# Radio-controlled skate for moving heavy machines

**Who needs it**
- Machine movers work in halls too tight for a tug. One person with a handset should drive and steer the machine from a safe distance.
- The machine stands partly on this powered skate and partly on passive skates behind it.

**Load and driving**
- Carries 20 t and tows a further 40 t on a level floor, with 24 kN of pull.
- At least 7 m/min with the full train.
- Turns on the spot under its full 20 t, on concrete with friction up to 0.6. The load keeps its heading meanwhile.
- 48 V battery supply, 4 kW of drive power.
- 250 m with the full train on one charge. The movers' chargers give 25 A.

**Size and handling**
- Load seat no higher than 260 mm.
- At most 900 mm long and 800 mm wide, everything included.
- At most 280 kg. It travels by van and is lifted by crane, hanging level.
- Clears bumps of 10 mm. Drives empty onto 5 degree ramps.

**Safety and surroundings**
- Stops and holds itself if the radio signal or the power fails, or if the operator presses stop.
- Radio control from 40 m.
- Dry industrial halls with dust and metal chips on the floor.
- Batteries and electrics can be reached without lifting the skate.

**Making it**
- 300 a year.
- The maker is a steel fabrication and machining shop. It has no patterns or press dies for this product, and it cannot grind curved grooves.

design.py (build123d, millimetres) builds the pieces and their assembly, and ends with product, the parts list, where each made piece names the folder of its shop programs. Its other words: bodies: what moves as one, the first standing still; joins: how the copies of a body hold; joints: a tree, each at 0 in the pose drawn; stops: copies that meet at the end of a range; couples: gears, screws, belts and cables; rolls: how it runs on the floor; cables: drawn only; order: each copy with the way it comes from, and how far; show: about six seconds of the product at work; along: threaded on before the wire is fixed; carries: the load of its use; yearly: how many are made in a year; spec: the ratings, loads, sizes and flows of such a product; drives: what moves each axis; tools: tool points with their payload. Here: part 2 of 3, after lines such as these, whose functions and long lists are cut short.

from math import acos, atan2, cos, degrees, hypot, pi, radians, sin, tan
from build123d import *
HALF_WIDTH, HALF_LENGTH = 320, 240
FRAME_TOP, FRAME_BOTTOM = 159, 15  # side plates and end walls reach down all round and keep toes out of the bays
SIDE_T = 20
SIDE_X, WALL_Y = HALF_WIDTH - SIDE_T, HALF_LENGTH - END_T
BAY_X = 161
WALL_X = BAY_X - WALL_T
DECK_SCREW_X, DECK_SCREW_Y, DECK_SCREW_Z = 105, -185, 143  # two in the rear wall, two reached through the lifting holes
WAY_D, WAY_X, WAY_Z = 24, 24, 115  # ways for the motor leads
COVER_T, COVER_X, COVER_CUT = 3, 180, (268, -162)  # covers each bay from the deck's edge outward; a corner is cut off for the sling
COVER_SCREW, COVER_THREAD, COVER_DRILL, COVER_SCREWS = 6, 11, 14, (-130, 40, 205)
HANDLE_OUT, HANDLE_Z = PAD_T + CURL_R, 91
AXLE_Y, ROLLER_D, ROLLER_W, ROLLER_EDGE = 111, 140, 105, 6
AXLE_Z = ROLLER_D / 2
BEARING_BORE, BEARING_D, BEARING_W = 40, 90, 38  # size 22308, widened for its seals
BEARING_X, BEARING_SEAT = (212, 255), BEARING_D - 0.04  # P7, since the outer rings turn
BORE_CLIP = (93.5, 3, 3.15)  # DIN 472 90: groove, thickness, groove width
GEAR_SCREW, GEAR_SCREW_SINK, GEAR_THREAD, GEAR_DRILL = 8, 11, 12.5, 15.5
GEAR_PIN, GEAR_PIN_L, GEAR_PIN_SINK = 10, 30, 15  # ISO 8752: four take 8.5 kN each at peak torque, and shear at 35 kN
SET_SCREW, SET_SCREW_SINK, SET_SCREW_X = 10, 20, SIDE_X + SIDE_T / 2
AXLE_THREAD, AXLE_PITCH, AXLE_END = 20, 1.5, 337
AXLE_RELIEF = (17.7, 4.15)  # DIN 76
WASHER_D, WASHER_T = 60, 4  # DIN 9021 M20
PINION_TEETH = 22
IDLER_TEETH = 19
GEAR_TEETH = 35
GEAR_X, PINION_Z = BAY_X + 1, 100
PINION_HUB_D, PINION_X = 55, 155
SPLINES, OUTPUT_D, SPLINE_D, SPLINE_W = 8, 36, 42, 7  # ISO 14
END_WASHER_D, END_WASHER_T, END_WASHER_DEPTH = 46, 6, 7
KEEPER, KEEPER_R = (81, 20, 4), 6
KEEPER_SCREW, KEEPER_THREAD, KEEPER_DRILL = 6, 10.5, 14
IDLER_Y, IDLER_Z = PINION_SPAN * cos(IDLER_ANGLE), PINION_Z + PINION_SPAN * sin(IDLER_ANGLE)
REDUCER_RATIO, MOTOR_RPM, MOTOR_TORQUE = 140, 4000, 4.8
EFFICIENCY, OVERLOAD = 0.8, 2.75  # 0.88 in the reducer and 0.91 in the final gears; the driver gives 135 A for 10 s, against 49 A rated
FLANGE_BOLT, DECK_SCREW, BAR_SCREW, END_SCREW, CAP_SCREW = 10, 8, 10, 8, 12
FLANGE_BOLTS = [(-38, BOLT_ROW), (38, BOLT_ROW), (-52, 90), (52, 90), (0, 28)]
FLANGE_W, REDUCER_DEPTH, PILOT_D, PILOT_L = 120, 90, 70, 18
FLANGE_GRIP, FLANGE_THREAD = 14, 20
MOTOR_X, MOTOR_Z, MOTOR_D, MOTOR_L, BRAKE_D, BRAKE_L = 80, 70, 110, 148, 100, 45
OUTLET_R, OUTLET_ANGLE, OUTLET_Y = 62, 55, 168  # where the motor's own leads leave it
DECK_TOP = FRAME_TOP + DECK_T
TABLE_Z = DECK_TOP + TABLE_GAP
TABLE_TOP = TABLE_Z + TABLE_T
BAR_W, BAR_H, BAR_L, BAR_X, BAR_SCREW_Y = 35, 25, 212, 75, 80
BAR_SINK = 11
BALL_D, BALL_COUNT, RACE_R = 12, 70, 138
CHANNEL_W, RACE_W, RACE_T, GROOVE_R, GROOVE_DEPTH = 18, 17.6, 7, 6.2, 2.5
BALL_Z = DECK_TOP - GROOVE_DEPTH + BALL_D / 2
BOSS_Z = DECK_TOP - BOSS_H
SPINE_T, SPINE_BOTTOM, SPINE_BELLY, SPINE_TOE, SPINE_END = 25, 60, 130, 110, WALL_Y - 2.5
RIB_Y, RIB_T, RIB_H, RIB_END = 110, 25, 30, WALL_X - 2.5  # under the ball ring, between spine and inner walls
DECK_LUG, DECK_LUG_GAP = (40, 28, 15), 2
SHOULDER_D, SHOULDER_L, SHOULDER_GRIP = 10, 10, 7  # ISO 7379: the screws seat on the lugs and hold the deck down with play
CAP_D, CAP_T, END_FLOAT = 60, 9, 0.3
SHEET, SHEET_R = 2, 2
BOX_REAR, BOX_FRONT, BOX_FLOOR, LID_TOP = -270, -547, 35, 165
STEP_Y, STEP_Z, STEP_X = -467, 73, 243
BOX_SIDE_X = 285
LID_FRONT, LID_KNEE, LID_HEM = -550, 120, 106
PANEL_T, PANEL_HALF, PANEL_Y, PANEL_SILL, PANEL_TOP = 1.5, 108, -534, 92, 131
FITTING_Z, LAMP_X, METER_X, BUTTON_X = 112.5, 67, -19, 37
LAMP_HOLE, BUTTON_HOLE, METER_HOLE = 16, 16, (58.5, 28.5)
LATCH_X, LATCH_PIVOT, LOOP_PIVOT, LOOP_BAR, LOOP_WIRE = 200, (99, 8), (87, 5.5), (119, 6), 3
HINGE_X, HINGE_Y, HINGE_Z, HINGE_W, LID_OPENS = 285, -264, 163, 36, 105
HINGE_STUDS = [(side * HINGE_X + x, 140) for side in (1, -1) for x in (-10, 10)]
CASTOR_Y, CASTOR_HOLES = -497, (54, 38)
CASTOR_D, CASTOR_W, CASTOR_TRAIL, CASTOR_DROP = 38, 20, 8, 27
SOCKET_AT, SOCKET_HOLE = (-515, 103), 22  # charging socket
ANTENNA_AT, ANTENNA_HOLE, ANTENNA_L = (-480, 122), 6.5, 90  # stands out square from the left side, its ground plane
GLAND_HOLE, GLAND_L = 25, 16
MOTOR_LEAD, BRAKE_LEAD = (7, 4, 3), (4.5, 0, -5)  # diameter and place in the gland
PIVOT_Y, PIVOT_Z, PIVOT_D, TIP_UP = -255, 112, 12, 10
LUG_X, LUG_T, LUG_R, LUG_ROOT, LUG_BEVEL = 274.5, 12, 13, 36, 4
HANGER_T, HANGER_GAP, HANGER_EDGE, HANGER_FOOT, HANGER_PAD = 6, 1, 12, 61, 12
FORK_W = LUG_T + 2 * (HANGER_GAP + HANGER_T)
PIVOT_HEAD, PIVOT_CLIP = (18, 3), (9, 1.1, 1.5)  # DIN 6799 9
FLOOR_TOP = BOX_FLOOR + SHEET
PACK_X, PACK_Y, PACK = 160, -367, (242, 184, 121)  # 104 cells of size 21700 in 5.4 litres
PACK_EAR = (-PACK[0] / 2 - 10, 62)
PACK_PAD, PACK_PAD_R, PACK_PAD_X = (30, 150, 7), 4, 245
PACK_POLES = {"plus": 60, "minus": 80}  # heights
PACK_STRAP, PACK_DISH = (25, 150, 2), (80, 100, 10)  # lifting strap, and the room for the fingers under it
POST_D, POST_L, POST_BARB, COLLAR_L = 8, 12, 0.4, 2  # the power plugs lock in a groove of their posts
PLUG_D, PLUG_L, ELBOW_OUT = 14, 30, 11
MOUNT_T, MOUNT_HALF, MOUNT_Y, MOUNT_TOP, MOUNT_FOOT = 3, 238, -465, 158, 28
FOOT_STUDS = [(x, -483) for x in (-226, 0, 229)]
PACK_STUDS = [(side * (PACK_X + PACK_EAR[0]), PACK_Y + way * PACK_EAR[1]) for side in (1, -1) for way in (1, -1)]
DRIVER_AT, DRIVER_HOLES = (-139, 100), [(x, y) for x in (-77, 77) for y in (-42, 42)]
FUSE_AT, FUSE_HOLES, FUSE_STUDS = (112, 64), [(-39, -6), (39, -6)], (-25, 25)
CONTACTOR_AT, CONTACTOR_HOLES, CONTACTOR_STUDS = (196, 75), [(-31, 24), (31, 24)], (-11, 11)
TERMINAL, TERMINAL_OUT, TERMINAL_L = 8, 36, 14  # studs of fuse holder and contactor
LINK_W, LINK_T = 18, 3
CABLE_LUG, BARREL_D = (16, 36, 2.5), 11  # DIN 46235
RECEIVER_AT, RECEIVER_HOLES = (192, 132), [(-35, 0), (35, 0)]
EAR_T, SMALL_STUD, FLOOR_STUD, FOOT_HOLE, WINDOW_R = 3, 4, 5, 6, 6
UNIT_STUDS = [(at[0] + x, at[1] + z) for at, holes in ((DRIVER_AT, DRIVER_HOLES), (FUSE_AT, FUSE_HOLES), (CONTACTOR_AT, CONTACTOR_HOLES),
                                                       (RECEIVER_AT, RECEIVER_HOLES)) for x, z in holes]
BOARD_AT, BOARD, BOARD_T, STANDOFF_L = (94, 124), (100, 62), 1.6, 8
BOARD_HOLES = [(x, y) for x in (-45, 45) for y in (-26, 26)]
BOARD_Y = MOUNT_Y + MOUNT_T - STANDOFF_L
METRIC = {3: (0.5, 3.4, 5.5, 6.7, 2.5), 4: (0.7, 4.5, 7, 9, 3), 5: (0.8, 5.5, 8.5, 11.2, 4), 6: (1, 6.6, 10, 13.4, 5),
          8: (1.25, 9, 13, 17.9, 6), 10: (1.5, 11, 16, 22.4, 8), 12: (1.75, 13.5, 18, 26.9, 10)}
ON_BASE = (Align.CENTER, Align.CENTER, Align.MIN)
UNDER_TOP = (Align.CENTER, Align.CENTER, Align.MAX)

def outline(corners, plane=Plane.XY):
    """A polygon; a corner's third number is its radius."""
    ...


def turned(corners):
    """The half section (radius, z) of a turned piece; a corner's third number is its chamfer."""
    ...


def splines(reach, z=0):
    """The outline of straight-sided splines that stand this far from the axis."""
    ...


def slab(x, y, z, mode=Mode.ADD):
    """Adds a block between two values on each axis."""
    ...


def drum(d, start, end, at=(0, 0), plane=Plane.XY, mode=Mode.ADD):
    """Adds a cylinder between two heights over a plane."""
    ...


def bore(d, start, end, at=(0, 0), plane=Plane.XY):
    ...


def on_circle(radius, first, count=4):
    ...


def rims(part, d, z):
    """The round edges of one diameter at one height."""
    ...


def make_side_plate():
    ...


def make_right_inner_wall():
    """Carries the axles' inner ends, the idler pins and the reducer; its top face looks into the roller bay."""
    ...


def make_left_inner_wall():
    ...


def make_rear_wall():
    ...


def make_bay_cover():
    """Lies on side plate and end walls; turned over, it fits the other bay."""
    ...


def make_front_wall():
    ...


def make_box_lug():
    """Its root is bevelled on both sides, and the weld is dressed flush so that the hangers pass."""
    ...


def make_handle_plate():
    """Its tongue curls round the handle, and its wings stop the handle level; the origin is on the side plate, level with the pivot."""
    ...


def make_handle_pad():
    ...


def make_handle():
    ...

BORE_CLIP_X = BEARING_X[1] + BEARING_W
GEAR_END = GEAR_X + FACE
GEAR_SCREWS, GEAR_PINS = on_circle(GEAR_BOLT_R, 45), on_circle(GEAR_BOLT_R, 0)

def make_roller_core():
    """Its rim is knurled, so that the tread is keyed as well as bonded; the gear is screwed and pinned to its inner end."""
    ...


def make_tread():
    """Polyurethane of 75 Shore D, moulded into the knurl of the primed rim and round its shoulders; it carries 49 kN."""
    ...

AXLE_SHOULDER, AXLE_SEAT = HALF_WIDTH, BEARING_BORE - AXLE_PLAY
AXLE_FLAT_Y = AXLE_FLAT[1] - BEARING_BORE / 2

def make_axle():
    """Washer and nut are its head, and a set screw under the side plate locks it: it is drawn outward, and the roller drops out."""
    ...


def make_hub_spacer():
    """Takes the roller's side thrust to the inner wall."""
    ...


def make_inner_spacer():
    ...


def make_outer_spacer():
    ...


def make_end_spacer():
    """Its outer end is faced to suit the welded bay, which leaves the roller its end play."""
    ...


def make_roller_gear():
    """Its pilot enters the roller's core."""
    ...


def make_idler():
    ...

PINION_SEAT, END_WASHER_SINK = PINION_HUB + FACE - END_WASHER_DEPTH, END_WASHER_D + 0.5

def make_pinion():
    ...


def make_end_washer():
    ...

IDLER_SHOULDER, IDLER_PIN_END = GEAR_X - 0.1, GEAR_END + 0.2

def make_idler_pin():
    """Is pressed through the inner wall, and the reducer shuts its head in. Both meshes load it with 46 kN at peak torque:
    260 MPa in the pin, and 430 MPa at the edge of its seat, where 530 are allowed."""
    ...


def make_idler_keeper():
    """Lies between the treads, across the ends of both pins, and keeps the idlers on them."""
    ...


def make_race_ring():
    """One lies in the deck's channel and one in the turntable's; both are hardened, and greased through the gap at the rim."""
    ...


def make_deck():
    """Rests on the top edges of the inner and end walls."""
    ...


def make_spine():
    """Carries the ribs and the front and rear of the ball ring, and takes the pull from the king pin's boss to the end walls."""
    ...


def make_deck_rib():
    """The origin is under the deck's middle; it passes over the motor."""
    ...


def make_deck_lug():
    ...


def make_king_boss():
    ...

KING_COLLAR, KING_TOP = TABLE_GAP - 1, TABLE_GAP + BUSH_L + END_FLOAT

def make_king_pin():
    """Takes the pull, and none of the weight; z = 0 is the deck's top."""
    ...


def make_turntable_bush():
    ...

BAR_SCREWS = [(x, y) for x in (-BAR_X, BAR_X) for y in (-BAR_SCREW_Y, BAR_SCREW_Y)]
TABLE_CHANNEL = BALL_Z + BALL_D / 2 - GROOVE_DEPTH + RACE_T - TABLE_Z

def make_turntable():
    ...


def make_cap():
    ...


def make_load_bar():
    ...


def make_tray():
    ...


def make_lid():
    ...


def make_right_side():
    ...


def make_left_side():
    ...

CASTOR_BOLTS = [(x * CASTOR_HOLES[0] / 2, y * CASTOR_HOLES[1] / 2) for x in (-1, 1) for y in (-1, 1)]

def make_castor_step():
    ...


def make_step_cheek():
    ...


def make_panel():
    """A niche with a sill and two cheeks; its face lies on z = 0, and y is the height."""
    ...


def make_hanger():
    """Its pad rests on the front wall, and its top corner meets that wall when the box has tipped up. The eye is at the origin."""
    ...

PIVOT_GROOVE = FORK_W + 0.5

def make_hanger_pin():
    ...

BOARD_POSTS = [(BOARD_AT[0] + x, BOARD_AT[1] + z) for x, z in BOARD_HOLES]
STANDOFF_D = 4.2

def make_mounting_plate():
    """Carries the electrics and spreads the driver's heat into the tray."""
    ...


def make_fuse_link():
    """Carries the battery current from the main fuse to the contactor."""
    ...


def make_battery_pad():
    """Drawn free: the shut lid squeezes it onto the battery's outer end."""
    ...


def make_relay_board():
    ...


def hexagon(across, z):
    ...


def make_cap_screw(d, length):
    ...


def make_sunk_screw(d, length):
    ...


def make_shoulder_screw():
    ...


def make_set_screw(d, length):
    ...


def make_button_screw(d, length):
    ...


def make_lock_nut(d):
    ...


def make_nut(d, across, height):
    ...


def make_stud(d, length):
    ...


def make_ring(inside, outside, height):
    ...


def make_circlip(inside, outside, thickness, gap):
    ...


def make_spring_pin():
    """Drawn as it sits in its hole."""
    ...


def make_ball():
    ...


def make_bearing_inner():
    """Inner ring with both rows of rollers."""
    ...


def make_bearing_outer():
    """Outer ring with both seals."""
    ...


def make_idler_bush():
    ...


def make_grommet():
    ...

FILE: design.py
def make_cable_gland():
    """Grips both leads of a motor and that of its brake; they leave it on the line of the box hinge."""
    with BuildPart() as part:
        drum(GLAND_HOLE, -7, 0)
        extrude(hexagon(29, 0), GLAND_L - 4)
        drum(26, 0, GLAND_L)
        fillet(rims(part, 26, GLAND_L), 3)
        for (d, x, y), way in ((MOTOR_LEAD, -1), (MOTOR_LEAD, 1), (BRAKE_LEAD, 1)):
            bore(d + 0.2, -7, GLAND_L, (way * x, y))
    return part.part


# ================================================================ bought: gear motor
CARRIER_X = MOTOR_X + 12


def make_reducer_case():
    """Lies like the inner wall: x along the travel, y up, z across. Its pilot holds the output bearing, 22 mm from the middle of the pinion."""
    inside = WALL_X - REDUCER_DEPTH
    with BuildPart() as part:
        with BuildSketch(Plane.XY.offset(inside)):
            with Locations((0, (FRAME_TOP + FRAME_BOTTOM) / 2)):
                RectangleRounded(FLANGE_W, FRAME_TOP - FRAME_BOTTOM - 2, 10)
        extrude(amount=REDUCER_DEPTH)
        drum(PILOT_D - 0.05, WALL_X, WALL_X + PILOT_L, (0, PINION_Z))
        chamfer(rims(part, PILOT_D - 0.05, WALL_X + PILOT_L), 1)
        drum(MOTOR_D, -FLANGE_W / 2, FLANGE_W / 2, (MOTOR_Z, MOTOR_X), Plane.YZ)
        bore(23, -FLANGE_W / 2, FLANGE_W / 2, (MOTOR_Z, MOTOR_X), Plane.YZ)
        bore(104, CARRIER_X - 2, WALL_X - FLANGE_THREAD - 1, (0, PINION_Z))
        bore(50.1, CARRIER_X, WALL_X + PILOT_L, (0, PINION_Z))
        for at in FLANGE_BOLTS:
            bore(FLANGE_BOLT, WALL_X - FLANGE_THREAD, WALL_X, at)
    return part.part


OUTPUT_END = PINION_X + PINION_SEAT - 0.5


def make_reducer_output():
    """Planet carrier and splined output shaft with an M8 centre hole."""
    back = WALL_X - FLANGE_THREAD - 1.2
    with BuildPart() as part:
        revolve(turned([(0, CARRIER_X), (50, CARRIER_X), (50, back), (25, back), (25, PINION_X), (OUTPUT_D / 2, PINION_X),
                        (OUTPUT_D / 2, OUTPUT_END, 1), (0, OUTPUT_END)]))
        extrude(splines(SPLINE_D / 2 - 0.2, PINION_X), OUTPUT_END - PINION_X - 1, dir=(0, 0, 1))
        bore(END_SCREW, OUTPUT_END - 19, OUTPUT_END)
    return part.part


def make_motor_case():
    """Magnets, brushes and the outlet of both leads; z runs from the reducer's middle toward the box."""
    start = FLANGE_W / 2
    end = start + MOTOR_L
    with BuildPart() as part:
        revolve(turned([(10.05, start), (MOTOR_D / 2, start), (MOTOR_D / 2, end, 6), (0, end), (0, end - 4), (10.05, end - 4), (10.05, end - 12),
                        (48, end - 12), (48, end - 42), (38, end - 42), (38, start + 10), (10.05, start + 10)]))
        slab((MOTOR_D / 2 - 4, OUTLET_R + 8), (-13, 13), (OUTLET_Y - 40, OUTLET_Y - 4))
        for y in (-6.5, 6.5):
            drum(10, OUTLET_Y - 4, OUTLET_Y, (OUTLET_R, y))
    return part.part


def make_brake_case():
    """Spring-applied brake on the far end of the input shaft."""
    start = -FLANGE_W / 2
    with BuildPart() as part:
        revolve(turned([(10.05, start), (BRAKE_D / 2, start), (BRAKE_D / 2, start - BRAKE_L, 4), (0, start - BRAKE_L), (0, start - 22),
                        (41, start - 22), (41, start - 7), (10.05, start - 7)]))
        slab((BRAKE_D / 2 - 4, OUTLET_R + 6), (-8, 8), (start - 36, start - 14))
    return part.part


def make_motor_rotor():
    """Brake disc, bevel pinion, armature and commutator on one shaft."""
    start = FLANGE_W / 2
    end = start + MOTOR_L
    with BuildPart() as part:
        drum(20, -start - 20, end - 5)
        drum(80, -start - 18, -start - 10)
        drum(22, 20, 45)
        drum(74, start + 13, end - 44)
        drum(44, end - 44, end - 16)
    return part.part


# ================================================================ bought: box fittings
def make_castor_plate():
    with BuildPart() as part:
        with BuildSketch():
            RectangleRounded(CASTOR_HOLES[0] + 12, CASTOR_HOLES[1] + 12, 5)
            with Locations(*CASTOR_BOLTS):
                Circle(METRIC[5][1] / 2, mode=Mode.SUBTRACT)
        extrude(amount=-2)
        drum(34, -4.5, -2)
        drum(8, -6.6, -4.5)
        drum(10, -7.2, -6.6)
    return part.part


def make_castor_fork():
    half = CASTOR_W / 2 + 0.3
    with BuildPart() as part:
        drum(34, -6.5, -4.5)
        leg = [(-12, -6), (-CASTOR_TRAIL - 10, -CASTOR_DROP - 9, 8), (-CASTOR_TRAIL + 9, -CASTOR_DROP - 9, 10), (15, -14, 6), (12, -6)]
        for x in (half, -half - 1.5):
            extrude(outline(leg, Plane.YZ.offset(x)), 1.5, dir=(1, 0, 0))
        bore(8.1, -6.5, -4.5)
        drum(5, -half - 2, half + 2, (-CASTOR_TRAIL, -CASTOR_DROP), Plane.YZ)
        for way in (-1, 1):
            drum(8, way * (half + 1.5), way * (half + 3), (-CASTOR_TRAIL, -CASTOR_DROP), Plane.YZ)
    return part.part


def make_castor_wheel():
    with BuildPart() as part:
        Cylinder(CASTOR_D / 2, CASTOR_W)
        fillet(part.edges().filter_by(GeomType.CIRCLE), 3)
        Hole(2.55)
    return part.part


def make_latch_base():
    """The latch's pieces stand on z = 0, the front wall; y is the height."""
    up, out = LATCH_PIVOT
    with BuildPart() as part:
        slab((-10, 10), (up - 21, up + 4), (0, 1.2))
        for way in (-1, 1):
            slab((way * 8.8, way * 10), (up - 3, up + 3), (0, out))
            drum(6, way * 8.8, way * 10, LATCH_PIVOT, Plane.YZ)
        drum(3, -12.4, 12.4, LATCH_PIVOT, Plane.YZ)
    return part.part


def make_latch_lever():
    up, out = LATCH_PIVOT
    with BuildPart() as part:
        extrude(outline([(up + 4, out - 4, 3.5), (up + 4, out + 5, 4), (up - 28, out + 5), (up - 28, out + 3.8), (up - 19, 1.2), (up - 10, 1.2)],
                        Plane.YZ), 12, both=True)
        slab((-10.2, 10.2), (up - 28, up + 4), (0, out + 3.8), Mode.SUBTRACT)
        bore(3.1, -12, 12, LATCH_PIVOT, Plane.YZ)
        bore(LOOP_WIRE + 0.1, -12, 12, LOOP_PIVOT, Plane.YZ)
    return part.part


def make_latch_loop():
    """Its pivot lies past centre when the lever is down."""
    with BuildPart() as part:
        with BuildLine() as path:
            FilletPolyline((8, *LOOP_PIVOT), (15, *LOOP_PIVOT), (15, *LOOP_BAR), (-15, *LOOP_BAR), (-15, *LOOP_PIVOT), (-8, *LOOP_PIVOT), radius=2.5)
        with BuildSketch(Plane.YZ.offset(8)):
            with Locations(LOOP_PIVOT):
                Circle(LOOP_WIRE / 2)
        sweep(path=path.wire())
    return part.part


def make_latch_keeper():
    up, out = LOOP_BAR
    back = BOX_FRONT - LID_FRONT
    with BuildPart() as part:
        half = [(10, LID_HEM + 1), (10, up + 7), (13, up + 10, 2), (13, up + 15, 3)]
        extrude(outline(half + [(-x, *rest) for x, *rest in half[::-1]], Plane.XY.offset(back)), 1.2)
        seat = up - LOOP_WIRE / 2
        extrude(outline([(up - 7, back + 1), (seat, back + 1), (seat, out + 3), (up + 1.5, out + 3), (up + 1.5, out + 5, 1), (up - 7, out + 5, 4)],
                        Plane.YZ), 10, both=True)
    return part.part


def make_hinge_fixed():
    """The hinge's axis is X; this leaf drops over two studs on the rear wall."""
    wall, stud = BOX_REAR - HINGE_Y, HINGE_STUDS[0][1] - HINGE_Z
    with BuildPart() as part:
        slab((-HINGE_W / 2, HINGE_W / 2), (wall, wall + 2), (stud - 6, -6))
        for way in (-1, 1):
            drum(9, way * 9, way * HINGE_W / 2, plane=Plane.YZ)
            extrude(outline([(wall, -9), (wall + 2, -9), (2, -3), (-3, -1), (wall, -6)], Plane.YZ.offset(way * 9)), HINGE_W / 2 - 9, dir=(way, 0, 0))
            slab((way * 10 - 2.25, way * 10 + 2.25), (wall, wall + 2), (stud - 6, stud), Mode.SUBTRACT)
            bore(4.5, -wall - 2, -wall, (way * 10, stud), Plane.XZ)
        drum(4, -9, 9, plane=Plane.YZ)
    return part.part


def make_hinge_moving():
    wall = BOX_REAR - HINGE_Y
    with BuildPart() as part:
        slab((-HINGE_W / 2, HINGE_W / 2), (wall - 26, wall), (-2, 0))
        slab((-8.9, 8.9), (wall, 0), (-2, 0))
        drum(9, -8.9, 8.9, plane=Plane.YZ)
        bore(4, -9, 9, plane=Plane.YZ)
    return part.part


def make_lamp():
    """Panel fittings stand on z = 0, the panel's face, with their bodies below."""
    with BuildPart() as part:
        revolve(turned([(0, -16), (6, -16), (6, -12), (LAMP_HOLE / 2, -12), (LAMP_HOLE / 2, 0), (12, 0),
                        (12, 12, 1.5), (7.5, 12), (7.5, 10), (9, 10), (9, 8), (0, 8)]))
    return part.part


def make_lens():
    with BuildPart() as part:
        drum(18, 8, 10)
        drum(15, 10, 13)
        fillet(rims(part, 15, 13), 2)
    return part.part


def make_button():
    with BuildPart() as part:
        revolve(turned([(0, -28), (6, -28), (6, -20), (BUTTON_HOLE / 2, -20), (BUTTON_HOLE / 2, 0), (9.5, 0), (9.5, 3, 1), (6.5, 3), (6.5, 2),
                        (6, 2), (6, 4.5, 0.5), (0, 4.5)]))
    return part.part


def make_panel_nut(d):
    with BuildPart() as part:
        extrude(hexagon(d + 3, 0), 3)
        Hole(d / 2)
    return part.part


def make_meter():
    """Clips into its window."""
    width, height = METER_HOLE
    with BuildPart() as part:
        with BuildSketch():
            RectangleRounded(width + 3, height + 5, 3)
        extrude(amount=3)
        Box(width - 0.2, height - 0.2, 12, align=UNDER_TOP)
        for way in (-1, 1):
            extrude(outline([(way * (width / 2 - 1), -PANEL_T), (way * (width / 2 + 0.5), -PANEL_T), (way * (width / 2 - 1), -10)], Plane.XZ), 4,
                    both=True)
        Box(10, 6, 16, align=UNDER_TOP)
    return part.part


def make_socket():
    with BuildPart() as part:
        revolve(turned([(0, -20), (8, -20), (8, -12), (SOCKET_HOLE / 2, -12), (SOCKET_HOLE / 2, 0), (14, 0), (14, 8, 1), (9, 8), (9, 2), (0, 2)]))
    return part.part


def make_antenna():
    """An SMA bulkhead and a helical rubber whip."""
    with BuildPart() as part:
        revolve(turned([(0, -10), (3.175, -10), (3.175, 0), (5, 0), (5, 17), (4, 22), (4, ANTENNA_L, 2), (0, ANTENNA_L)]))
    return part.part


# ================================================================ bought: electrics
def post_section():
    """The half section of a power plug's post, on its collar."""
    r, top = POST_D / 2, COLLAR_L + POST_L
    return turned([(0, 0), (PLUG_D / 2, 0), (PLUG_D / 2, COLLAR_L), (r, COLLAR_L), (r, top - 5), (r - POST_BARB, top - 5), (r - POST_BARB, top - 3),
                   (r, top - 3), (r, top, 1), (0, top)])


def make_post():
    with BuildPart() as part:
        revolve(post_section())
    return part.part


def make_lead_plug():
    """Its lead leaves along +Z; z = 0 is the face that carries the post."""
    with BuildPart() as part:
        drum(PLUG_D, COLLAR_L, PLUG_L)
        revolve(post_section(), mode=Mode.SUBTRACT)
    return part.part


def make_battery_plug():
    """An elbow that swivels on its post; its lead leaves along +X."""
    with BuildPart() as part:
        drum(PLUG_D + 2, COLLAR_L, ELBOW_OUT + PLUG_D / 2 + 2)
        drum(PLUG_D - 1, 0, PLUG_L, (0, ELBOW_OUT), Plane.YZ)
        revolve(post_section(), mode=Mode.SUBTRACT)
    return part.part


def make_cable_lug():
    """Its eye is at the origin, and its lead leaves along -X."""
    width, length, palm = CABLE_LUG
    with BuildPart() as part:
        with BuildSketch():
            SlotCenterPoint((-width / 4, 0), (0, 0), width)
            Circle((TERMINAL + 0.4) / 2, mode=Mode.SUBTRACT)
        extrude(amount=palm)
        drum(BARREL_D, -length, -width + 3, (0, BARREL_D / 2 + 0.1), Plane.YZ)
    return part.part


PACK_POSTS = {pole: Pos(-PACK[0] / 2, 0, z - FLOOR_TOP) * Rot(0, -90, 0) for pole, z in PACK_POLES.items()}


def make_battery():
    """Stands on z = 0; its posts and both ears face -X, and it is lifted by the strap on its top."""
    width, depth, height = PACK
    post = make_post()
    with BuildPart() as part:
        Box(*PACK, align=ON_BASE)
        fillet(part.edges().filter_by(Axis.Z), 5)
        for way in (-1, 1):
            slab((PACK_EAR[0] - 8, -width / 2), (way * PACK_EAR[1] - 14, way * PACK_EAR[1] + 14), (0, EAR_T))
            bore(METRIC[5][1], 0, EAR_T, (PACK_EAR[0], way * PACK_EAR[1]))
        with Locations((0, 0, height)):
            Box(*PACK_DISH, align=UNDER_TOP, mode=Mode.SUBTRACT)
            Box(*PACK_STRAP, align=ON_BASE)
        with Locations(*PACK_POSTS.values()):
            add(post)
    return part.part


def eared(holes, size):
    """Adds a unit's housing and the ears that hold it."""
    Box(*size, align=ON_BASE)
    for x, y in holes:
        slab((0, x * (1 + 6 / abs(x))), (y - 6, y + 6), (0, EAR_T))
        bore(METRIC[4][1], 0, EAR_T, (x, y))


DRIVER, FUSE, CONTACTOR, RECEIVER = (130, 102, 40), (66, 24, 26), (46, 50, TERMINAL_OUT), (56, 44, 26)
SMALL_FUSES = (26, 24, 44)
NEAR, FAR = 12, 29  # how far the two tiers of the driver's posts stand off the mounting plate
DRIVER_POLES = {"left minus": (78, NEAR), "right minus": (78, FAR), "plus": (93, FAR), "left a": (108, NEAR), "left b": (108, FAR),
                "right a": (123, NEAR), "right b": (123, FAR)}
DRIVER_POSTS = {pole: Pos(DRIVER[0] / 2, z - DRIVER_AT[1], out) * Rot(0, 90, 0) for pole, (z, out) in DRIVER_POLES.items()}


def make_driver():
    post = make_post()
    with BuildPart() as part:
        eared(DRIVER_HOLES, DRIVER)
        with Locations(*DRIVER_POSTS.values()):
            add(post)
    return part.part


def make_fuse():
    """The main fuse lies between the studs; over it, the charging fuse takes its battery end and the control fuse its load end."""
    with BuildPart() as part:
        eared(FUSE_HOLES, FUSE)
        Box(*SMALL_FUSES, align=ON_BASE)
        for x in FUSE_STUDS:
            drum(15, FUSE[2], TERMINAL_OUT, (x, 0))
            drum(TERMINAL, TERMINAL_OUT, TERMINAL_OUT + TERMINAL_L, (x, 0))
    return part.part


def make_contactor():
    with BuildPart() as part:
        eared(CONTACTOR_HOLES, CONTACTOR)
        for y in CONTACTOR_STUDS:
            drum(TERMINAL, TERMINAL_OUT, TERMINAL_OUT + TERMINAL_L, (0, y))
    return part.part


def make_receiver():
    with BuildPart() as part:
        eared(RECEIVER_HOLES, RECEIVER)
    return part.part


# ================================================================ places
def upright(x):
    """Stands a flat piece along the skate: its x along the travel, its y up, its z to the right."""
    return Plane.YZ.offset(x).location


def facing(y):
    """Stands a flat piece with its z toward the front."""
    return Plane.XZ.offset(-y).location


def meshed(phase, teeth, centre, other_teeth, other_centre):
    """The angle at which a gear meshes with one that stands at this phase."""
    line = degrees(atan2(other_centre[1] - centre[1], other_centre[0] - centre[0]))
    return line + 180 + 180 / other_teeth - (phase - line) * teeth / other_teeth


SIDES = (1, -1)
SIDE_PLACES = [upright(0), Rot(0, 0, 180) * upright(0)]
REAR_PLACE = Rot(0, 0, 180) * facing(-WALL_Y)
DECK_SCREWS = [*[place * Pos(side * DECK_SCREW_Y, DECK_SCREW_Z, WALL_X - DECK_LUG_GAP) for side, place in zip(SIDES, SIDE_PLACES)],
               *[REAR_PLACE * Pos(side * DECK_SCREW_X, DECK_SCREW_Z, -DECK_LUG_GAP) for side in SIDES]]
PINION_PHASE = 90
IDLER_PHASES = {way: meshed(PINION_PHASE, PINION_TEETH, (0, PINION_Z), IDLER_TEETH, (way * IDLER_Y, IDLER_Z)) for way in (-1, 1)}
GEAR_PHASES = {way: meshed(IDLER_PHASES[way], IDLER_TEETH, (way * IDLER_Y, IDLER_Z), GEAR_TEETH, (way * AXLE_Y, AXLE_Z)) for way in (-1, 1)}
CORNERS = {"right front": (1, -1), "right rear": (1, 1), "left front": (-1, -1), "left rear": (-1, 1)}
AXLES = [SIDE_PLACES[side < 0] * Pos(side * way * AXLE_Y, AXLE_Z) for side, way in CORNERS.values()]
ROLLERS = [axle * Rot(0, 0, GEAR_PHASES[side * way]) for axle, (side, way) in zip(AXLES, CORNERS.values())]
IDLERS = [SIDE_PLACES[side < 0] * Pos(side * way * IDLER_Y, IDLER_Z) * Rot(0, 0, IDLER_PHASES[side * way]) for side, way in CORNERS.values()]
PINIONS = [place * Pos(0, PINION_Z) * Rot(0, 0, PINION_PHASE) for place in SIDE_PLACES]
MOTORS = [facing(0) * Pos(side * MOTOR_X, MOTOR_Z) * Rot(0, 0, 90 + side * (90 - OUTLET_ANGLE)) for side in SIDES]
HANDLE_TURNS = [Rot(0, 0, 0), Rot(0, 0, 180)]
COVERS = [Pos(0, 0, FRAME_TOP), Pos(0, 0, FRAME_TOP + COVER_T) * Rot(0, 180, 0)]
STEP_MIDDLE = (STEP_X + HALF_WIDTH) / 2
CASTORS = [Pos(side * STEP_MIDDLE, CASTOR_Y, STEP_Z) for side in SIDES]
LATCHES = [facing(BOX_FRONT) * Pos(side * LATCH_X, 0) for side in SIDES]
HINGES = [Pos(side * HINGE_X, HINGE_Y, HINGE_Z) for side in SIDES]
PIVOTS = [place * Pos(side * PIVOT_Y, PIVOT_Z, LUG_X + FORK_W / 2) * Rot(180, 0, 0) for side, place in zip(SIDES, SIDE_PLACES)]
PANEL, MOUNT, BOARD_PLACE = facing(PANEL_Y), facing(MOUNT_Y), facing(BOARD_Y) * Pos(*BOARD_AT)
SOCKET = upright(-BOX_SIDE_X) * Pos(*SOCKET_AT) * Rot(180, 0, 0)
GLANDS = [facing(BOX_REAR) * Pos(side * WAY_X, WAY_Z) * Rot(0, 180, 0) for side in SIDES]
ANTENNA = upright(-BOX_SIDE_X) * Pos(*ANTENNA_AT) * Rot(180, 0, 0)
KEEPERS = [place * Pos(0, IDLER_Z, IDLER_PIN_END) for place in SIDE_PLACES]
RIBS = [turn * facing(y + RIB_T / 2) * Pos(0, FRAME_TOP) for turn in HANDLE_TURNS for y in (-RIB_Y, RIB_Y)]
PACKS = [Pos(side * PACK_X, PACK_Y, FLOOR_TOP) * turn for side, turn in zip(SIDES, HANDLE_TURNS)]
PACK_PLUGS = {(side, pole): pack * post * Rot(0, 0, -90 * side) for side, pack in zip(SIDES, PACKS) for pole, post in PACK_POSTS.items()}
DRIVER_PLUGS = {pole: MOUNT * Pos(*DRIVER_AT) * post for pole, post in DRIVER_POSTS.items()}
FUSE_IN, FUSE_OUT = [MOUNT * Pos(FUSE_AT[0] + x, FUSE_AT[1], TERMINAL_OUT) for x in FUSE_STUDS]
CONTACTOR_IN, CONTACTOR_OUT = [MOUNT * Pos(CONTACTOR_AT[0], CONTACTOR_AT[1] + z, TERMINAL_OUT) for z in CONTACTOR_STUDS]
CABLE_LUGS = [FUSE_IN * Pos(0, 0, CABLE_LUG[2]) * Rot(180, 0, 0), FUSE_IN * Pos(0, 0, CABLE_LUG[2]), CONTACTOR_OUT]
TERMINAL_NUTS = [stud * Pos(0, 0, grip) for stud, grip in ((FUSE_IN, 2 * CABLE_LUG[2]), (FUSE_OUT, LINK_T), (CONTACTOR_IN, LINK_T),
                                                           (CONTACTOR_OUT, CABLE_LUG[2]))]

if __name__ == "__main__":
    side_plate, deck_rib, box_lug = make_side_plate(), make_deck_rib(), make_box_lug()
    handle_plate, handle_pad, handle, deck_lug = make_handle_plate(), make_handle_pad(), make_handle(), make_deck_lug()
    load_bar, race_ring, ball = make_load_bar(), make_race_ring(), make_ball()
    core, tread, axle, gear, spring_pin = make_roller_core(), make_tread(), make_axle(), make_roller_gear(), make_spring_pin()
    hub_spacer, inner_spacer, outer_spacer, end_spacer = make_hub_spacer(), make_inner_spacer(), make_outer_spacer(), make_end_spacer()
    bearing_inner, bearing_outer = make_bearing_inner(), make_bearing_outer()
    bore_clip, keeper = make_circlip(81, BORE_CLIP[0], BORE_CLIP[1], 16), make_idler_keeper()
    axle_washer, axle_nut, castor_washer = make_ring(22, WASHER_D, WASHER_T), make_lock_nut(AXLE_THREAD), make_ring(5.3, 10, 1)
    idler, idler_pin, idler_bush, pinion, end_washer = make_idler(), make_idler_pin(), make_idler_bush(), make_pinion(), make_end_washer()
    reducer_case, reducer_output = make_reducer_case(), make_reducer_output()
    motor_case, motor_rotor, brake_case = make_motor_case(), make_motor_rotor(), make_brake_case()
    flange_bolt, deck_screw, bar_screw = make_cap_screw(FLANGE_BOLT, 30), make_shoulder_screw(), make_cap_screw(BAR_SCREW, 25)
    end_screw, keeper_screw, set_screw = make_sunk_screw(END_SCREW, 20), make_cap_screw(KEEPER_SCREW, 12), make_set_screw(SET_SCREW, 16)
    gear_screw, terminal_nut = make_cap_screw(GEAR_SCREW, 30), make_nut(TERMINAL, 13, 6.8)
    lead_plug, battery_plug, cable_lug = make_lead_plug(), make_battery_plug(), make_cable_lug()
    castor_step, step_cheek, hanger, hanger_pin = make_castor_step(), make_step_cheek(), make_hanger(), make_hanger_pin()
    pivot_clip = make_circlip(PIVOT_CLIP[0], 18.5, PIVOT_CLIP[1], 7.6)
    castor_plate, castor_fork, castor_wheel, castor_screw = make_castor_plate(), make_castor_fork(), make_castor_wheel(), make_button_screw(5, 12)
    latch_base, latch_lever, latch_loop, latch_keeper = make_latch_base(), make_latch_lever(), make_latch_loop(), make_latch_keeper()
    hinge_fixed, hinge_moving, lamp, lens, panel_nut = make_hinge_fixed(), make_hinge_moving(), make_lamp(), make_lens(), make_panel_nut(LAMP_HOLE)
    battery, battery_pad, wall_grommet = make_battery(), make_battery_pad(), make_grommet()
    gland, gland_nut, hinge_stud = make_cable_gland(), make_panel_nut(GLAND_HOLE), make_stud(SMALL_STUD, 10)
    nut_4, nut_5, stud_4, stud_5 = make_lock_nut(4), make_lock_nut(5), make_stud(SMALL_STUD, 12), make_stud(FLOOR_STUD, 12)
    standoff, board_screw = make_ring(3, STANDOFF_D, STANDOFF_L), make_cap_screw(3, 6)
    bay_cover, cover_screw = make_bay_cover(), make_button_screw(COVER_SCREW, 12)

    assembly = Compound(children=[
        *[upright(x) * side_plate for x in (SIDE_X, -HALF_WIDTH)],  # Side plate
        SIDE_PLACES[0] * Pos(0, 0, WALL_X) * make_right_inner_wall(),  # Right inner wall-1
        SIDE_PLACES[1] * Pos(0, 0, WALL_X) * make_left_inner_wall(),  # Left inner wall-1
        facing(-WALL_Y) * make_front_wall(),  # Front wall-1
        REAR_PLACE * make_rear_wall(),  # Rear wall-1
        *[upright(side * LUG_X - LUG_T / 2) * Pos(PIVOT_Y, PIVOT_Z) * box_lug for side in SIDES],  # Box lug
        *[turn * facing(0) * Pos(HALF_WIDTH, HANDLE_Z) * handle_plate for turn in HANDLE_TURNS],  # Handle plate
        *[place * Pos(0, HANDLE_Z, HALF_WIDTH) * handle_pad for place in SIDE_PLACES],  # Handle pad
        *[place * Pos(0, HANDLE_Z, HALF_WIDTH + HANDLE_OUT) * handle for place in SIDE_PLACES],  # Handle
        *[facing(-WALL_Y) * Pos(side * WAY_X, WAY_Z) * wall_grommet for side in SIDES],  # Wall grommet
        *[place * core for place in ROLLERS],  # Roller core
        *[place * tread for place in ROLLERS],  # Tread
        *[place * Pos(0, 0, GEAR_X) * gear for place in ROLLERS],  # Roller gear
        *[place * Pos(*at, GEAR_END + GEAR_PIN_SINK - 1 - GEAR_PIN_L) * spring_pin for place in ROLLERS for at in GEAR_PINS],  # Gear pin
        *[place * Pos(*at, GEAR_X + GEAR_SCREW_SINK) * Rot(180, 0, 0) * gear_screw for place in ROLLERS for at in GEAR_SCREWS],  # Gear screw
        *[place * Pos(0, 0, BORE_CLIP_X) * bore_clip for place in ROLLERS],  # Bore circlip
        *[place * Pos(0, 0, x) * bearing_outer for place in ROLLERS for x in BEARING_X],  # Bearing outer ring
        *[place * Pos(0, 0, x) * bearing_inner for place in AXLES for x in BEARING_X],  # Bearing inner ring
        *[place * Pos(0, 0, BEARING_X[0] + BEARING_W) * outer_spacer for place in ROLLERS],  # Outer spacer
        *[place * Pos(0, 0, BEARING_X[0] + BEARING_W) * inner_spacer for place in AXLES],  # Inner spacer
        *[place * Pos(0, 0, BORE_CLIP_X) * end_spacer for place in AXLES],  # End spacer
        *[place * Pos(0, 0, BAY_X) * hub_spacer for place in AXLES],  # Hub spacer
        *[place * axle for place in AXLES],  # Axle
        *[place * Pos(0, AXLE_FLAT_Y - 16, SET_SCREW_X) * Rot(90, 0, 0) * set_screw for place in AXLES],  # Axle set screw
        *[place * Pos(0, 0, HALF_WIDTH) * axle_washer for place in AXLES],  # Axle washer
        *[place * Pos(0, 0, HALF_WIDTH + WASHER_T) * axle_nut for place in AXLES],  # Axle nut
        *[place * idler_pin for place in IDLERS],  # Idler pin
        *[place * Pos(0, 0, GEAR_X) * idler for place in IDLERS],  # Idler
        *[place * Pos(0, 0, GEAR_X) * idler_bush for place in IDLERS],  # Idler bush
        *[place * keeper for place in KEEPERS],  # Idler keeper
        *[place * Pos(y, 0, KEEPER[2]) * keeper_screw for place in KEEPERS for y in (-IDLER_Y, IDLER_Y)],  # Keeper screw
        *[place * reducer_case for place in SIDE_PLACES],  # Reducer case
        *[place * reducer_output for place in PINIONS],  # Reducer output
        *[place * motor_case for place in MOTORS],  # Motor case
        *[place * motor_rotor for place in MOTORS],  # Motor rotor

        *[place * brake_case for place in MOTORS],  # Brake case
        *[place * Pos(*at, WALL_X + FLANGE_GRIP) * flange_bolt for place in SIDE_PLACES for at in FLANGE_BOLTS],  # Flange bolt
        *[place * Pos(0, 0, PINION_X) * pinion for place in PINIONS],  # Pinion
        *[place * Pos(0, 0, PINION_X + PINION_SEAT) * end_washer for place in PINIONS],  # End washer
        *[place * Pos(0, 0, PINION_X + PINION_SEAT + END_WASHER_T) * end_screw for place in PINIONS],  # End screw
        Pos(0, 0, FRAME_TOP) * make_deck(),  # Deck-1
        upright(-SPINE_T / 2) * make_spine(),  # Spine-1
        Pos(0, 0, BOSS_Z) * make_king_boss(),  # King boss-1
        *[place * deck_rib for place in RIBS],  # Deck rib
        *[place * Pos(0, FRAME_TOP - DECK_SCREW_Z, -DECK_LUG[2]) * deck_lug for place in DECK_SCREWS],  # Deck lug
        *[place * Pos(0, 0, SHOULDER_L) * deck_screw for place in DECK_SCREWS],  # Deck screw
        Pos(0, 0, DECK_TOP) * make_king_pin(),  # King pin-1
        Pos(0, 0, DECK_TOP - RACE_T) * race_ring,  # Race ring-1
        Pos(0, 0, TABLE_Z + TABLE_CHANNEL) * Rot(180, 0, 0) * race_ring,  # Race ring-2
        *[Pos(*at, BALL_Z) * ball for at in on_circle(RACE_R, 0, BALL_COUNT)],  # Ball
        Pos(0, 0, TABLE_Z) * make_turntable(),  # Turntable-1
        Pos(0, 0, TABLE_Z) * make_turntable_bush(),  # Turntable bush-1
        Pos(0, 0, DECK_TOP + KING_TOP) * make_cap(),  # Cap-1
        Pos(0, 0, DECK_TOP + KING_TOP + CAP_T) * make_sunk_screw(CAP_SCREW, 25),  # Cap screw-1
        *[Pos(x, 0, TABLE_TOP) * Rot(0, 0, 90) * load_bar for x in (-BAR_X, BAR_X)],  # Load bar
        *[Pos(*at, TABLE_TOP + BAR_H - BAR_SINK) * bar_screw for at in BAR_SCREWS],  # Bar screw
        *[place * bay_cover for place in COVERS],  # Bay cover
        *[Pos(side * (SIDE_X + SIDE_T / 2), y, FRAME_TOP + COVER_T) * cover_screw for side in SIDES for y in COVER_SCREWS],  # Cover screw
        Pos(0, 0, 0) * make_tray(),  # Tray-1
        upright(BOX_SIDE_X - SHEET) * make_right_side(),  # Right side-1
        upright(-BOX_SIDE_X) * make_left_side(),  # Left side-1
        *[Pos(side * STEP_MIDDLE, 0, 0) * castor_step for side in SIDES],  # Castor step
        *[upright(x) * step_cheek for x in (STEP_X - SHEET, -STEP_X)],  # Step cheek
        PANEL * make_panel(),  # Panel-1
        *[upright(side * LUG_X + x) * Pos(PIVOT_Y, PIVOT_Z) * hanger for side in SIDES for x in (-FORK_W / 2, FORK_W / 2 - HANGER_T)],  # Hanger
        *[place * hanger_pin for place in PIVOTS],  # Hanger pin
        *[place * Pos(0, 0, PIVOT_GROOVE + 0.2) * Rot(0, 0, -90) * pivot_clip for place in PIVOTS],  # Hanger clip
        Pos(0, 0, 0) * make_lid(),  # Lid-1
        *[Pos(side * PACK_PAD_X, PACK_Y, LID_TOP - SHEET - PACK_PAD[2]) * battery_pad for side in SIDES],  # Battery pad
        *[place * hinge_fixed for place in HINGES],  # Hinge fixed leaf
        *[place * hinge_moving for place in HINGES],  # Hinge moving leaf
        *[facing(BOX_REAR - SHEET) * Pos(*at) * Rot(180, 0, 0) * hinge_stud for at in HINGE_STUDS],  # Hinge stud
        *[facing(BOX_REAR + 2) * Pos(*at) * Rot(180, 0, 0) * nut_4 for at in HINGE_STUDS],  # Hinge nut
        *[place * latch_base for place in LATCHES],  # Latch base
        *[place * latch_lever for place in LATCHES],  # Latch lever
        *[place * latch_loop for place in LATCHES],  # Latch loop
        *[place * latch_keeper for place in LATCHES],  # Latch keeper
        *[place * castor_plate for place in CASTORS],  # Castor plate
        *[place * castor_fork for place in CASTORS],  # Castor fork
        *[place * Pos(0, -CASTOR_TRAIL, -CASTOR_DROP) * Rot(0, 90, 0) * castor_wheel for place in CASTORS],  # Castor wheel
        *[place * Pos(*at, -2) * Rot(180, 0, 0) * castor_screw for place in CASTORS for at in CASTOR_BOLTS],  # Castor screw
        *[place * Pos(*at, SHEET) * castor_washer for place in CASTORS for at in CASTOR_BOLTS],  # Castor washer
        *[place * Pos(*at, SHEET + 1) * nut_5 for place in CASTORS for at in CASTOR_BOLTS],  # Castor nut
        *[PANEL * Pos(side * LAMP_X, FITTING_Z) * lamp for side in SIDES],  # Lamp
        *[PANEL * Pos(side * LAMP_X, FITTING_Z) * lens for side in SIDES],  # Lamp lens
        PANEL * Pos(BUTTON_X, FITTING_Z) * make_button(),  # Power button-1
        *[PANEL * Pos(x, FITTING_Z, -PANEL_T - 3) * panel_nut for x in (LAMP_X, -LAMP_X, BUTTON_X)],  # Panel nut
        PANEL * Pos(METER_X, FITTING_Z) * make_meter(),  # Battery meter-1
        SOCKET * make_socket(),  # Charging socket-1
        SOCKET * Pos(0, 0, -SHEET - 3) * make_panel_nut(SOCKET_HOLE),  # Socket nut-1
        ANTENNA * make_antenna(),  # Antenna-1
        ANTENNA * Pos(0, 0, -SHEET - 3) * make_panel_nut(6.35),  # Antenna nut-1
        *[place * gland for place in GLANDS],  # Cable gland
        *[place * Pos(0, 0, -SHEET - 3) * gland_nut for place in GLANDS],  # Gland nut
        *[place * battery for place in PACKS],  # Battery
        *[place * battery_plug for place in PACK_PLUGS.values()],  # Battery plug
        *[Pos(*at, BOX_FLOOR) * stud_5 for at in PACK_STUDS + FOOT_STUDS],  # Floor stud
        *[Pos(*at, FLOOR_TOP + EAR_T) * nut_5 for at in PACK_STUDS + FOOT_STUDS],  # Floor nut
        Pos(0, 0, 0) * make_mounting_plate(),  # Mounting plate-1
        *[MOUNT * Pos(*at, -MOUNT_T) * stud_4 for at in UNIT_STUDS],  # Unit stud
        *[MOUNT * Pos(*at, EAR_T) * nut_4 for at in UNIT_STUDS],  # Unit nut
        MOUNT * Pos(*DRIVER_AT) * make_driver(),  # Motor driver-1
        MOUNT * Pos(*FUSE_AT) * make_fuse(),  # Main fuse-1
        MOUNT * Pos(*CONTACTOR_AT) * make_contactor(),  # Contactor-1
        FUSE_OUT * make_fuse_link(),  # Fuse link-1
        *[place * cable_lug for place in CABLE_LUGS],  # Cable lug
        *[place * terminal_nut for place in TERMINAL_NUTS],  # Terminal nut
        *[place * lead_plug for place in DRIVER_PLUGS.values()],  # Lead plug
        MOUNT * Pos(*RECEIVER_AT) * make_receiver(),  # Receiver-1
        *[MOUNT * Pos(*at, -MOUNT_T) * standoff for at in BOARD_POSTS],  # Standoff
        BOARD_PLACE * make_relay_board(),  # Relay board-1
        *[BOARD_PLACE * Pos(*at, BOARD_T) * board_screw for at in BOARD_HOLES],  # Board screw
    ])


# ================================================================ product
RED, POLISHED, ZINC, BLACK = "#e01018 paint", "chrome", "zinc steel", "blackened steel"
STRUCTURAL, STAINLESS = "structural steel S355", "stainless steel 304"
C45, AXLE_STEEL, GEAR_STEEL, BRONZE = "steel C45", "alloy steel 42CrMo4", "case-hardening steel 16MnCr5", "phosphor bronze"
GEAR_MOTOR = ("traction gear motor 48 V 2000 W 4000 rpm brushed DC with thermal switch, bevel-planetary reducer 140:1 (600 N m, 1650 N m peak) "
              "and spring-applied brake 8 N m 48 V 20 W")
ROLLER_BEARING = "sealed spherical roller bearing BS2-2308-2RS 40x90x38"
CASTOR = "swivel castor 38 mm with top plate"
LATCH = "stainless toggle latch, weld-on"
LID_HINGE = "stainless torque hinge 3 N m with 105 degree stop"
LAMP = "LED panel lamp 12 V 1 W amber, M16"


def made(name, material, finish, **more):
    return {name: {"folder": name.lower().replace(" ", "_"), "material": material, "finish": finish, **more}}


def bought(name, what, material=None, finish=None, grams=None, **more):
    given = {"bought": what, "material": material, "finish": finish, "grams": grams, **more}
    return {name: {word: value for word, value in given.items() if value is not None}}


def thread(male, d, pitch, start, end, at=(0, 0)):
    return {"male": male, "d": d, "pitch": pitch, "from": [*at, start], "to": [*at, end]}


def copies(name, count, first=1):
    return [f"{name}-{k}" for k in range(first, first + count)]


def put(names, way, travel, **more):
    return {"put": [names] if isinstance(names, str) else names, "from": list(way), "travel": travel, **more}


def hinge(name, on, moves, at, axis, **more):
    return {"name": name, "type": "hinge", "on": on, "moves": moves, "at": list(at), "axis": list(axis), **more}


UP, DOWN, FRONT, REAR, ACROSS = (0, 0, 1), (0, 0, -1), (0, -1, 0), (0, 1, 0), (1, 0, 0)
HANDS = [(1, "right", 1), (2, "left", -1)]
WHEELS = [(k + 1, name, side, way) for k, (name, (side, way)) in enumerate(CORNERS.items())]

pieces = {
    **made("Side plate", STRUCTURAL, RED), **made("Right inner wall", STRUCTURAL, RED), **made("Left inner wall", STRUCTURAL, RED),
    **made("Front wall", STRUCTURAL, RED), **made("Rear wall", STRUCTURAL, RED),
    **made("Box lug", STRUCTURAL, RED), **made("Handle", C45, RED), **made("Handle pad", STRUCTURAL, RED),
    **made("Handle plate", STRUCTURAL, RED),  # the cold-forming grade S355MC
    **made("Deck", STRUCTURAL, RED), **made("Spine", STRUCTURAL, RED), **made("King boss", STRUCTURAL, RED), **made("Deck lug", STRUCTURAL, RED),
    **made("Deck rib", STRUCTURAL, RED), **made("Bay cover", STRUCTURAL, RED),
    **made("Roller core", C45, BLACK), **made("Tread", "TPU", "#f0e478 plastic"),
    **made("Axle", AXLE_STEEL, ZINC, threads=[thread(True, AXLE_THREAD, AXLE_PITCH, AXLE_SHOULDER + AXLE_RELIEF[1], AXLE_END)]),
    **made("Hub spacer", STRUCTURAL, BLACK), **made("Inner spacer", STRUCTURAL, BLACK), **made("Outer spacer", STRUCTURAL, BLACK),
    **made("End spacer", STRUCTURAL, BLACK),
    **made("Roller gear", GEAR_STEEL, BLACK), **made("Idler", GEAR_STEEL, BLACK), **made("Pinion", GEAR_STEEL, BLACK),
    **made("Idler pin", GEAR_STEEL, BLACK), **made("End washer", C45, BLACK), **made("Idler keeper", STRUCTURAL, BLACK),
    **made("King pin", AXLE_STEEL, BLACK), **made("Turntable", AXLE_STEEL, ZINC), **made("Turntable bush", BRONZE, BRONZE),
    **made("Cap", C45, ZINC), **made("Load bar", C45, ZINC), **made("Race ring", "tool steel O1", "steel"),
    **made("Tray", STAINLESS, STAINLESS), **made("Lid", STAINLESS, STAINLESS), **made("Right side", STAINLESS, STAINLESS),
    **made("Left side", STAINLESS, STAINLESS),
    **made("Castor step", STAINLESS, STAINLESS), **made("Step cheek", STAINLESS, STAINLESS), **made("Panel", STAINLESS, STAINLESS),
    **made("Hanger", STAINLESS, STAINLESS),
    **made("Hanger pin", C45, ZINC), **made("Mounting plate", "aluminium 5052-H32", "aluminium"), **made("Relay board", "FR4", "green plastic"),
    **made("Battery pad", "foam", "black rubber"), **made("Fuse link", "copper", "tin"),
    **bought("Reducer case", GEAR_MOTOR, "ductile iron", "grey paint", 9300,
             threads=[thread(False, FLANGE_BOLT, METRIC[FLANGE_BOLT][0], WALL_X, WALL_X - FLANGE_THREAD, at) for at in FLANGE_BOLTS]),
    **bought("Reducer output", GEAR_MOTOR, "steel", "steel", 2300, threads=[thread(False, 8, METRIC[8][0], OUTPUT_END, OUTPUT_END - 19)]),
    **bought("Motor case", GEAR_MOTOR, "steel", "black paint", 4300), **bought("Motor rotor", GEAR_MOTOR, "steel", "copper", 3700),
    **bought("Brake case", GEAR_MOTOR, "steel", ZINC, 1700),
    **bought("Bearing inner ring", ROLLER_BEARING, "bearing steel", "steel", 650),
    **bought("Bearing outer ring", ROLLER_BEARING, "bearing steel", "steel", 550),
    **bought("Ball", f"BALL {BALL_D}"),
    **bought("Gear pin", "heavy slotted spring pin ISO 8752 10x30", "spring steel", BLACK, 11),
    **bought("Idler bush", "wrapped steel bush ISO 3547 30x34x30 with an acetal lining and grease pockets", "steel", "#d8c060 plastic", 42),
    **bought("Bore circlip", "circlip DIN 472 90x3", "spring steel", BLACK, 31, flexible=True),
    **bought("Axle washer", "washer DIN 9021 M20", "steel", ZINC, 77),
    **bought("Axle nut", "low-profile lock nut M20x1.5", "steel", BLACK, 36, threads=[thread(False, AXLE_THREAD, AXLE_PITCH, 0, 12)]),
    # Every screw in a tapped hole is set with medium thread-locker; those from M8 up are of class 10.9 or better.
    **bought("Deck screw", "shoulder screw ISO 7379 10x10, M8", "steel", BLACK, 20,
             threads=[thread(True, DECK_SCREW, METRIC[DECK_SCREW][0], -SHOULDER_L, -SHOULDER_L - 13)]),
    **bought("Flange bolt", "ISO4762 M10x30", finish=BLACK), **bought("Bar screw", "ISO4762 M10x25", finish=ZINC),
    **bought("Axle set screw", "ISO4026 M10x16", finish=BLACK), **bought("Gear screw", "ISO4762 M8x30", finish=BLACK),
    **bought("Keeper screw", "ISO4762 M6x12", finish=BLACK), **bought("Cover screw", "ISO7380 M6x12", finish=ZINC),
    **bought("End screw", "ISO10642 M8x20", finish=BLACK), **bought("Cap screw", "ISO10642 M12x25", finish=ZINC),
    **bought("Hanger clip", "DIN6799 9"),
    **bought("Wall grommet", "slit sleeve grommet 24 x 18 for a 25 mm wall", "rubber", "black rubber", 8),
    **bought("Cable gland", "split cable gland M25x1.5 with a three-hole insert", "PA6", "black plastic", 14,
             threads=[thread(True, GLAND_HOLE, 1.5, 0, -7)]),
    **bought("Gland nut", "gland lock nut M25x1.5", "brass", "chrome", 5, threads=[thread(False, GLAND_HOLE, 1.5, 0, 3)]),
    **bought("Hinge fixed leaf", LID_HINGE, STAINLESS, STAINLESS, 25), **bought("Hinge moving leaf", LID_HINGE, STAINLESS, STAINLESS, 22),
    **bought("Hinge stud", "STUD M4x10"), **bought("Hinge nut", "ISO10511 M4"),
    **bought("Latch base", LATCH, STAINLESS, POLISHED, 7), **bought("Latch lever", LATCH, STAINLESS, POLISHED, 14),
    **bought("Latch loop", LATCH, "stainless spring steel 301", POLISHED, 6),
    **bought("Latch keeper", "stainless keeper for a toggle latch, weld-on", STAINLESS, POLISHED, 10),
    **bought("Castor plate", CASTOR, "steel", ZINC, 60), **bought("Castor fork", CASTOR, "steel", ZINC, 35),
    **bought("Castor wheel", CASTOR, "TPU", "#c8601c plastic", 27),
    **bought("Castor screw", "ISO7380 M5x12", finish=ZINC), **bought("Castor washer", "ISO7089 M5"), **bought("Castor nut", "ISO7040 M5"),
    **bought("Lamp", LAMP, "aluminium", "black paint", 18, threads=[thread(True, LAMP_HOLE, 1, 0, -12)]),
    **bought("Lamp lens", LAMP, "PC", "#f0cc40 plastic", 1),
    **bought("Power button", "latching push button switch 16 mm, 60 V 3 A", STAINLESS, STAINLESS, 16, threads=[thread(True, BUTTON_HOLE, 1, 0, -20)]),
    **bought("Panel nut", "panel nut M16x1", "brass", "chrome", 3, threads=[thread(False, LAMP_HOLE, 1, 0, 3)]),
    **bought("Battery meter", "snap-in battery meter 48 V 0.5 W, 61 x 33", "ABS", "black plastic", 22),
    **bought("Charging socket", "two-pole charging socket 60 V 25 A, M22", "PA6", "black plastic", 25,
             threads=[thread(True, SOCKET_HOLE, 1, 0, -12)]),
    **bought("Socket nut", "panel nut M22x1", "brass", "chrome", 4, threads=[thread(False, SOCKET_HOLE, 1, 0, 3)]),
    **bought("Antenna", "433 MHz rubber whip antenna on an SMA bulkhead", "PA6", "black plastic", 15, threads=[thread(True, 6.35, 0.7, 0, -10)]),
    **bought("Antenna nut", "SMA nut 1/4-36", "brass", "brass", 1, threads=[thread(False, 6.35, 0.7, 0, 3)]),
    **bought("Battery", "lithium NMC battery 48 V 40 Ah with 100 A BMS protection, thermistor, keyed posts and lifting strap", "ABS",
             "#2858b0 plastic", 10000),
    **bought("Battery plug", "keyed single-pole elbow plug 120 A with a snap lock", "PA6", "orange plastic", 22),
    **bought("Lead plug", "keyed single-pole plug 150 A with a snap lock", "PA6", "orange plastic", 16),
    **bought("Cable lug", "crimp lug DIN 46235 M8", "copper", "tin", 14), **bought("Terminal nut", "ISO4032 M8"),
    **bought("Floor stud", "STUD M5x12"), **bought("Floor nut", "ISO7040 M5"), **bought("Unit stud", "STUD M4x12"),
    **bought("Unit nut", "ISO10511 M4"),
    **bought("Motor driver", "dual-channel brushed DC motor driver 48 V 2 x 150 A with enable input, precharged from its logic supply", "aluminium",
             "aluminium", 1100),
    **bought("Main fuse", "three-way fuse holder with fuses 150 A, 30 A and 5 A, 58 V", "PA6", "black plastic", 120,
             threads=[thread(True, TERMINAL, METRIC[TERMINAL][0], TERMINAL_OUT, TERMINAL_OUT + TERMINAL_L, (x, 0)) for x in FUSE_STUDS]),
    **bought("Contactor", "DC contactor 200 A, coil 48 V 6 W", "PA6", "dark grey plastic", 330,
             threads=[thread(True, TERMINAL, METRIC[TERMINAL][0], TERMINAL_OUT, TERMINAL_OUT + TERMINAL_L, (0, y)) for y in CONTACTOR_STUDS]),
    **bought("Receiver", "radio receiver 433 MHz 12 V 0.6 W with two speed channels, two stop contacts and a monitored start", "ABS",
             "grey plastic", 70),
    **bought("Standoff", "STANDOFF M3x8"), **bought("Board screw", "ISO4762 M3x6"),
}

INNER_WALLS = ["Right inner wall-1", "Left inner wall-1"]
BOX_WELDMENT = ["Tray-1", "Right side-1", "Left side-1", "Panel-1", *copies("Castor step", 2), *copies("Step cheek", 2), *copies("Hanger", 4),
                *copies("Latch base", 2)]
bodies = {
    "chassis": ["Deck-1"],
    "turntable": ["Turntable-1", "Turntable bush-1", "Race ring-2", *copies("Load bar", 2), *copies("Bar screw", 4)],
    "box": [*BOX_WELDMENT, *copies("Hinge fixed leaf", 2), *copies("Hinge stud", 4), *copies("Hinge nut", 4), *copies("Castor plate", 2),
            *copies("Castor screw", 8), *copies("Castor washer", 8), *copies("Castor nut", 8),
            *copies("Lamp", 2), *copies("Lamp lens", 2), "Power button-1", *copies("Panel nut", 3), "Battery meter-1", "Charging socket-1",
            "Socket nut-1", "Antenna-1", "Antenna nut-1",
            *copies("Cable gland", 2), *copies("Gland nut", 2), *copies("Battery", 2), *copies("Floor stud", 7), *copies("Floor nut", 7),
            "Mounting plate-1", *copies("Unit stud", 10), *copies("Unit nut", 10),
            "Motor driver-1", "Main fuse-1", "Contactor-1", "Receiver-1", *copies("Standoff", 4), "Relay board-1", *copies("Board screw", 4),
            "Fuse link-1", *copies("Cable lug", 3), *copies("Terminal nut", 4), *copies("Battery plug", 4), *copies("Lead plug", 7),
            *copies("Hanger pin", 2), *copies("Hanger clip", 2)],
    "lid": ["Lid-1", *copies("Battery pad", 2), *copies("Hinge moving leaf", 2), *copies("Latch keeper", 2)],
}
LATCH_OPENS, LOOP_LIFTED, LOOP_AWAY = 100, 73, 140
LIFTED, RELEASED = [{f"{hand} {part}": angle for _, hand, _ in HANDS for part, angle in (("latch", LATCH_OPENS), ("loop", loop))}
                    for loop in (LOOP_LIFTED, LOOP_AWAY)]
joints = [
    hinge("turntable", "chassis", "turntable", (0, 0, TABLE_Z), UP),
    # The box hangs on its hangers' pads; a ramp under the castors tips it up.
    hinge("box hinge", "chassis", "box", (0, PIVOT_Y, PIVOT_Z), (-1, 0, 0), range=[0, TIP_UP], holds_by="load"),
    # The open lid lies past centre on the hinges' stop; on the way there their 6 N m hold its 4.8 N m.
    hinge("lid", "box", "lid", (0, HINGE_Y, HINGE_Z), (-1, 0, 0), range=[0, LID_OPENS], after=RELEASED,
          holds_by=["Hinge fixed leaf-1", "Hinge moving leaf-1"]),
]
stops = [{"joint": "box hinge", "at": angle, "between": ["Hanger-1", "Front wall-1"]}
         for angle in (0, TIP_UP)] + [{"joint": "lid", "at": 0, "between": ["Lid-1", "Right side-1"]}]
couples, drives = [], []
TOTAL_RATIO = REDUCER_RATIO * GEAR_TEETH / PINION_TEETH
RATED = round(MOTOR_TORQUE * TOTAL_RATIO * EFFICIENCY)
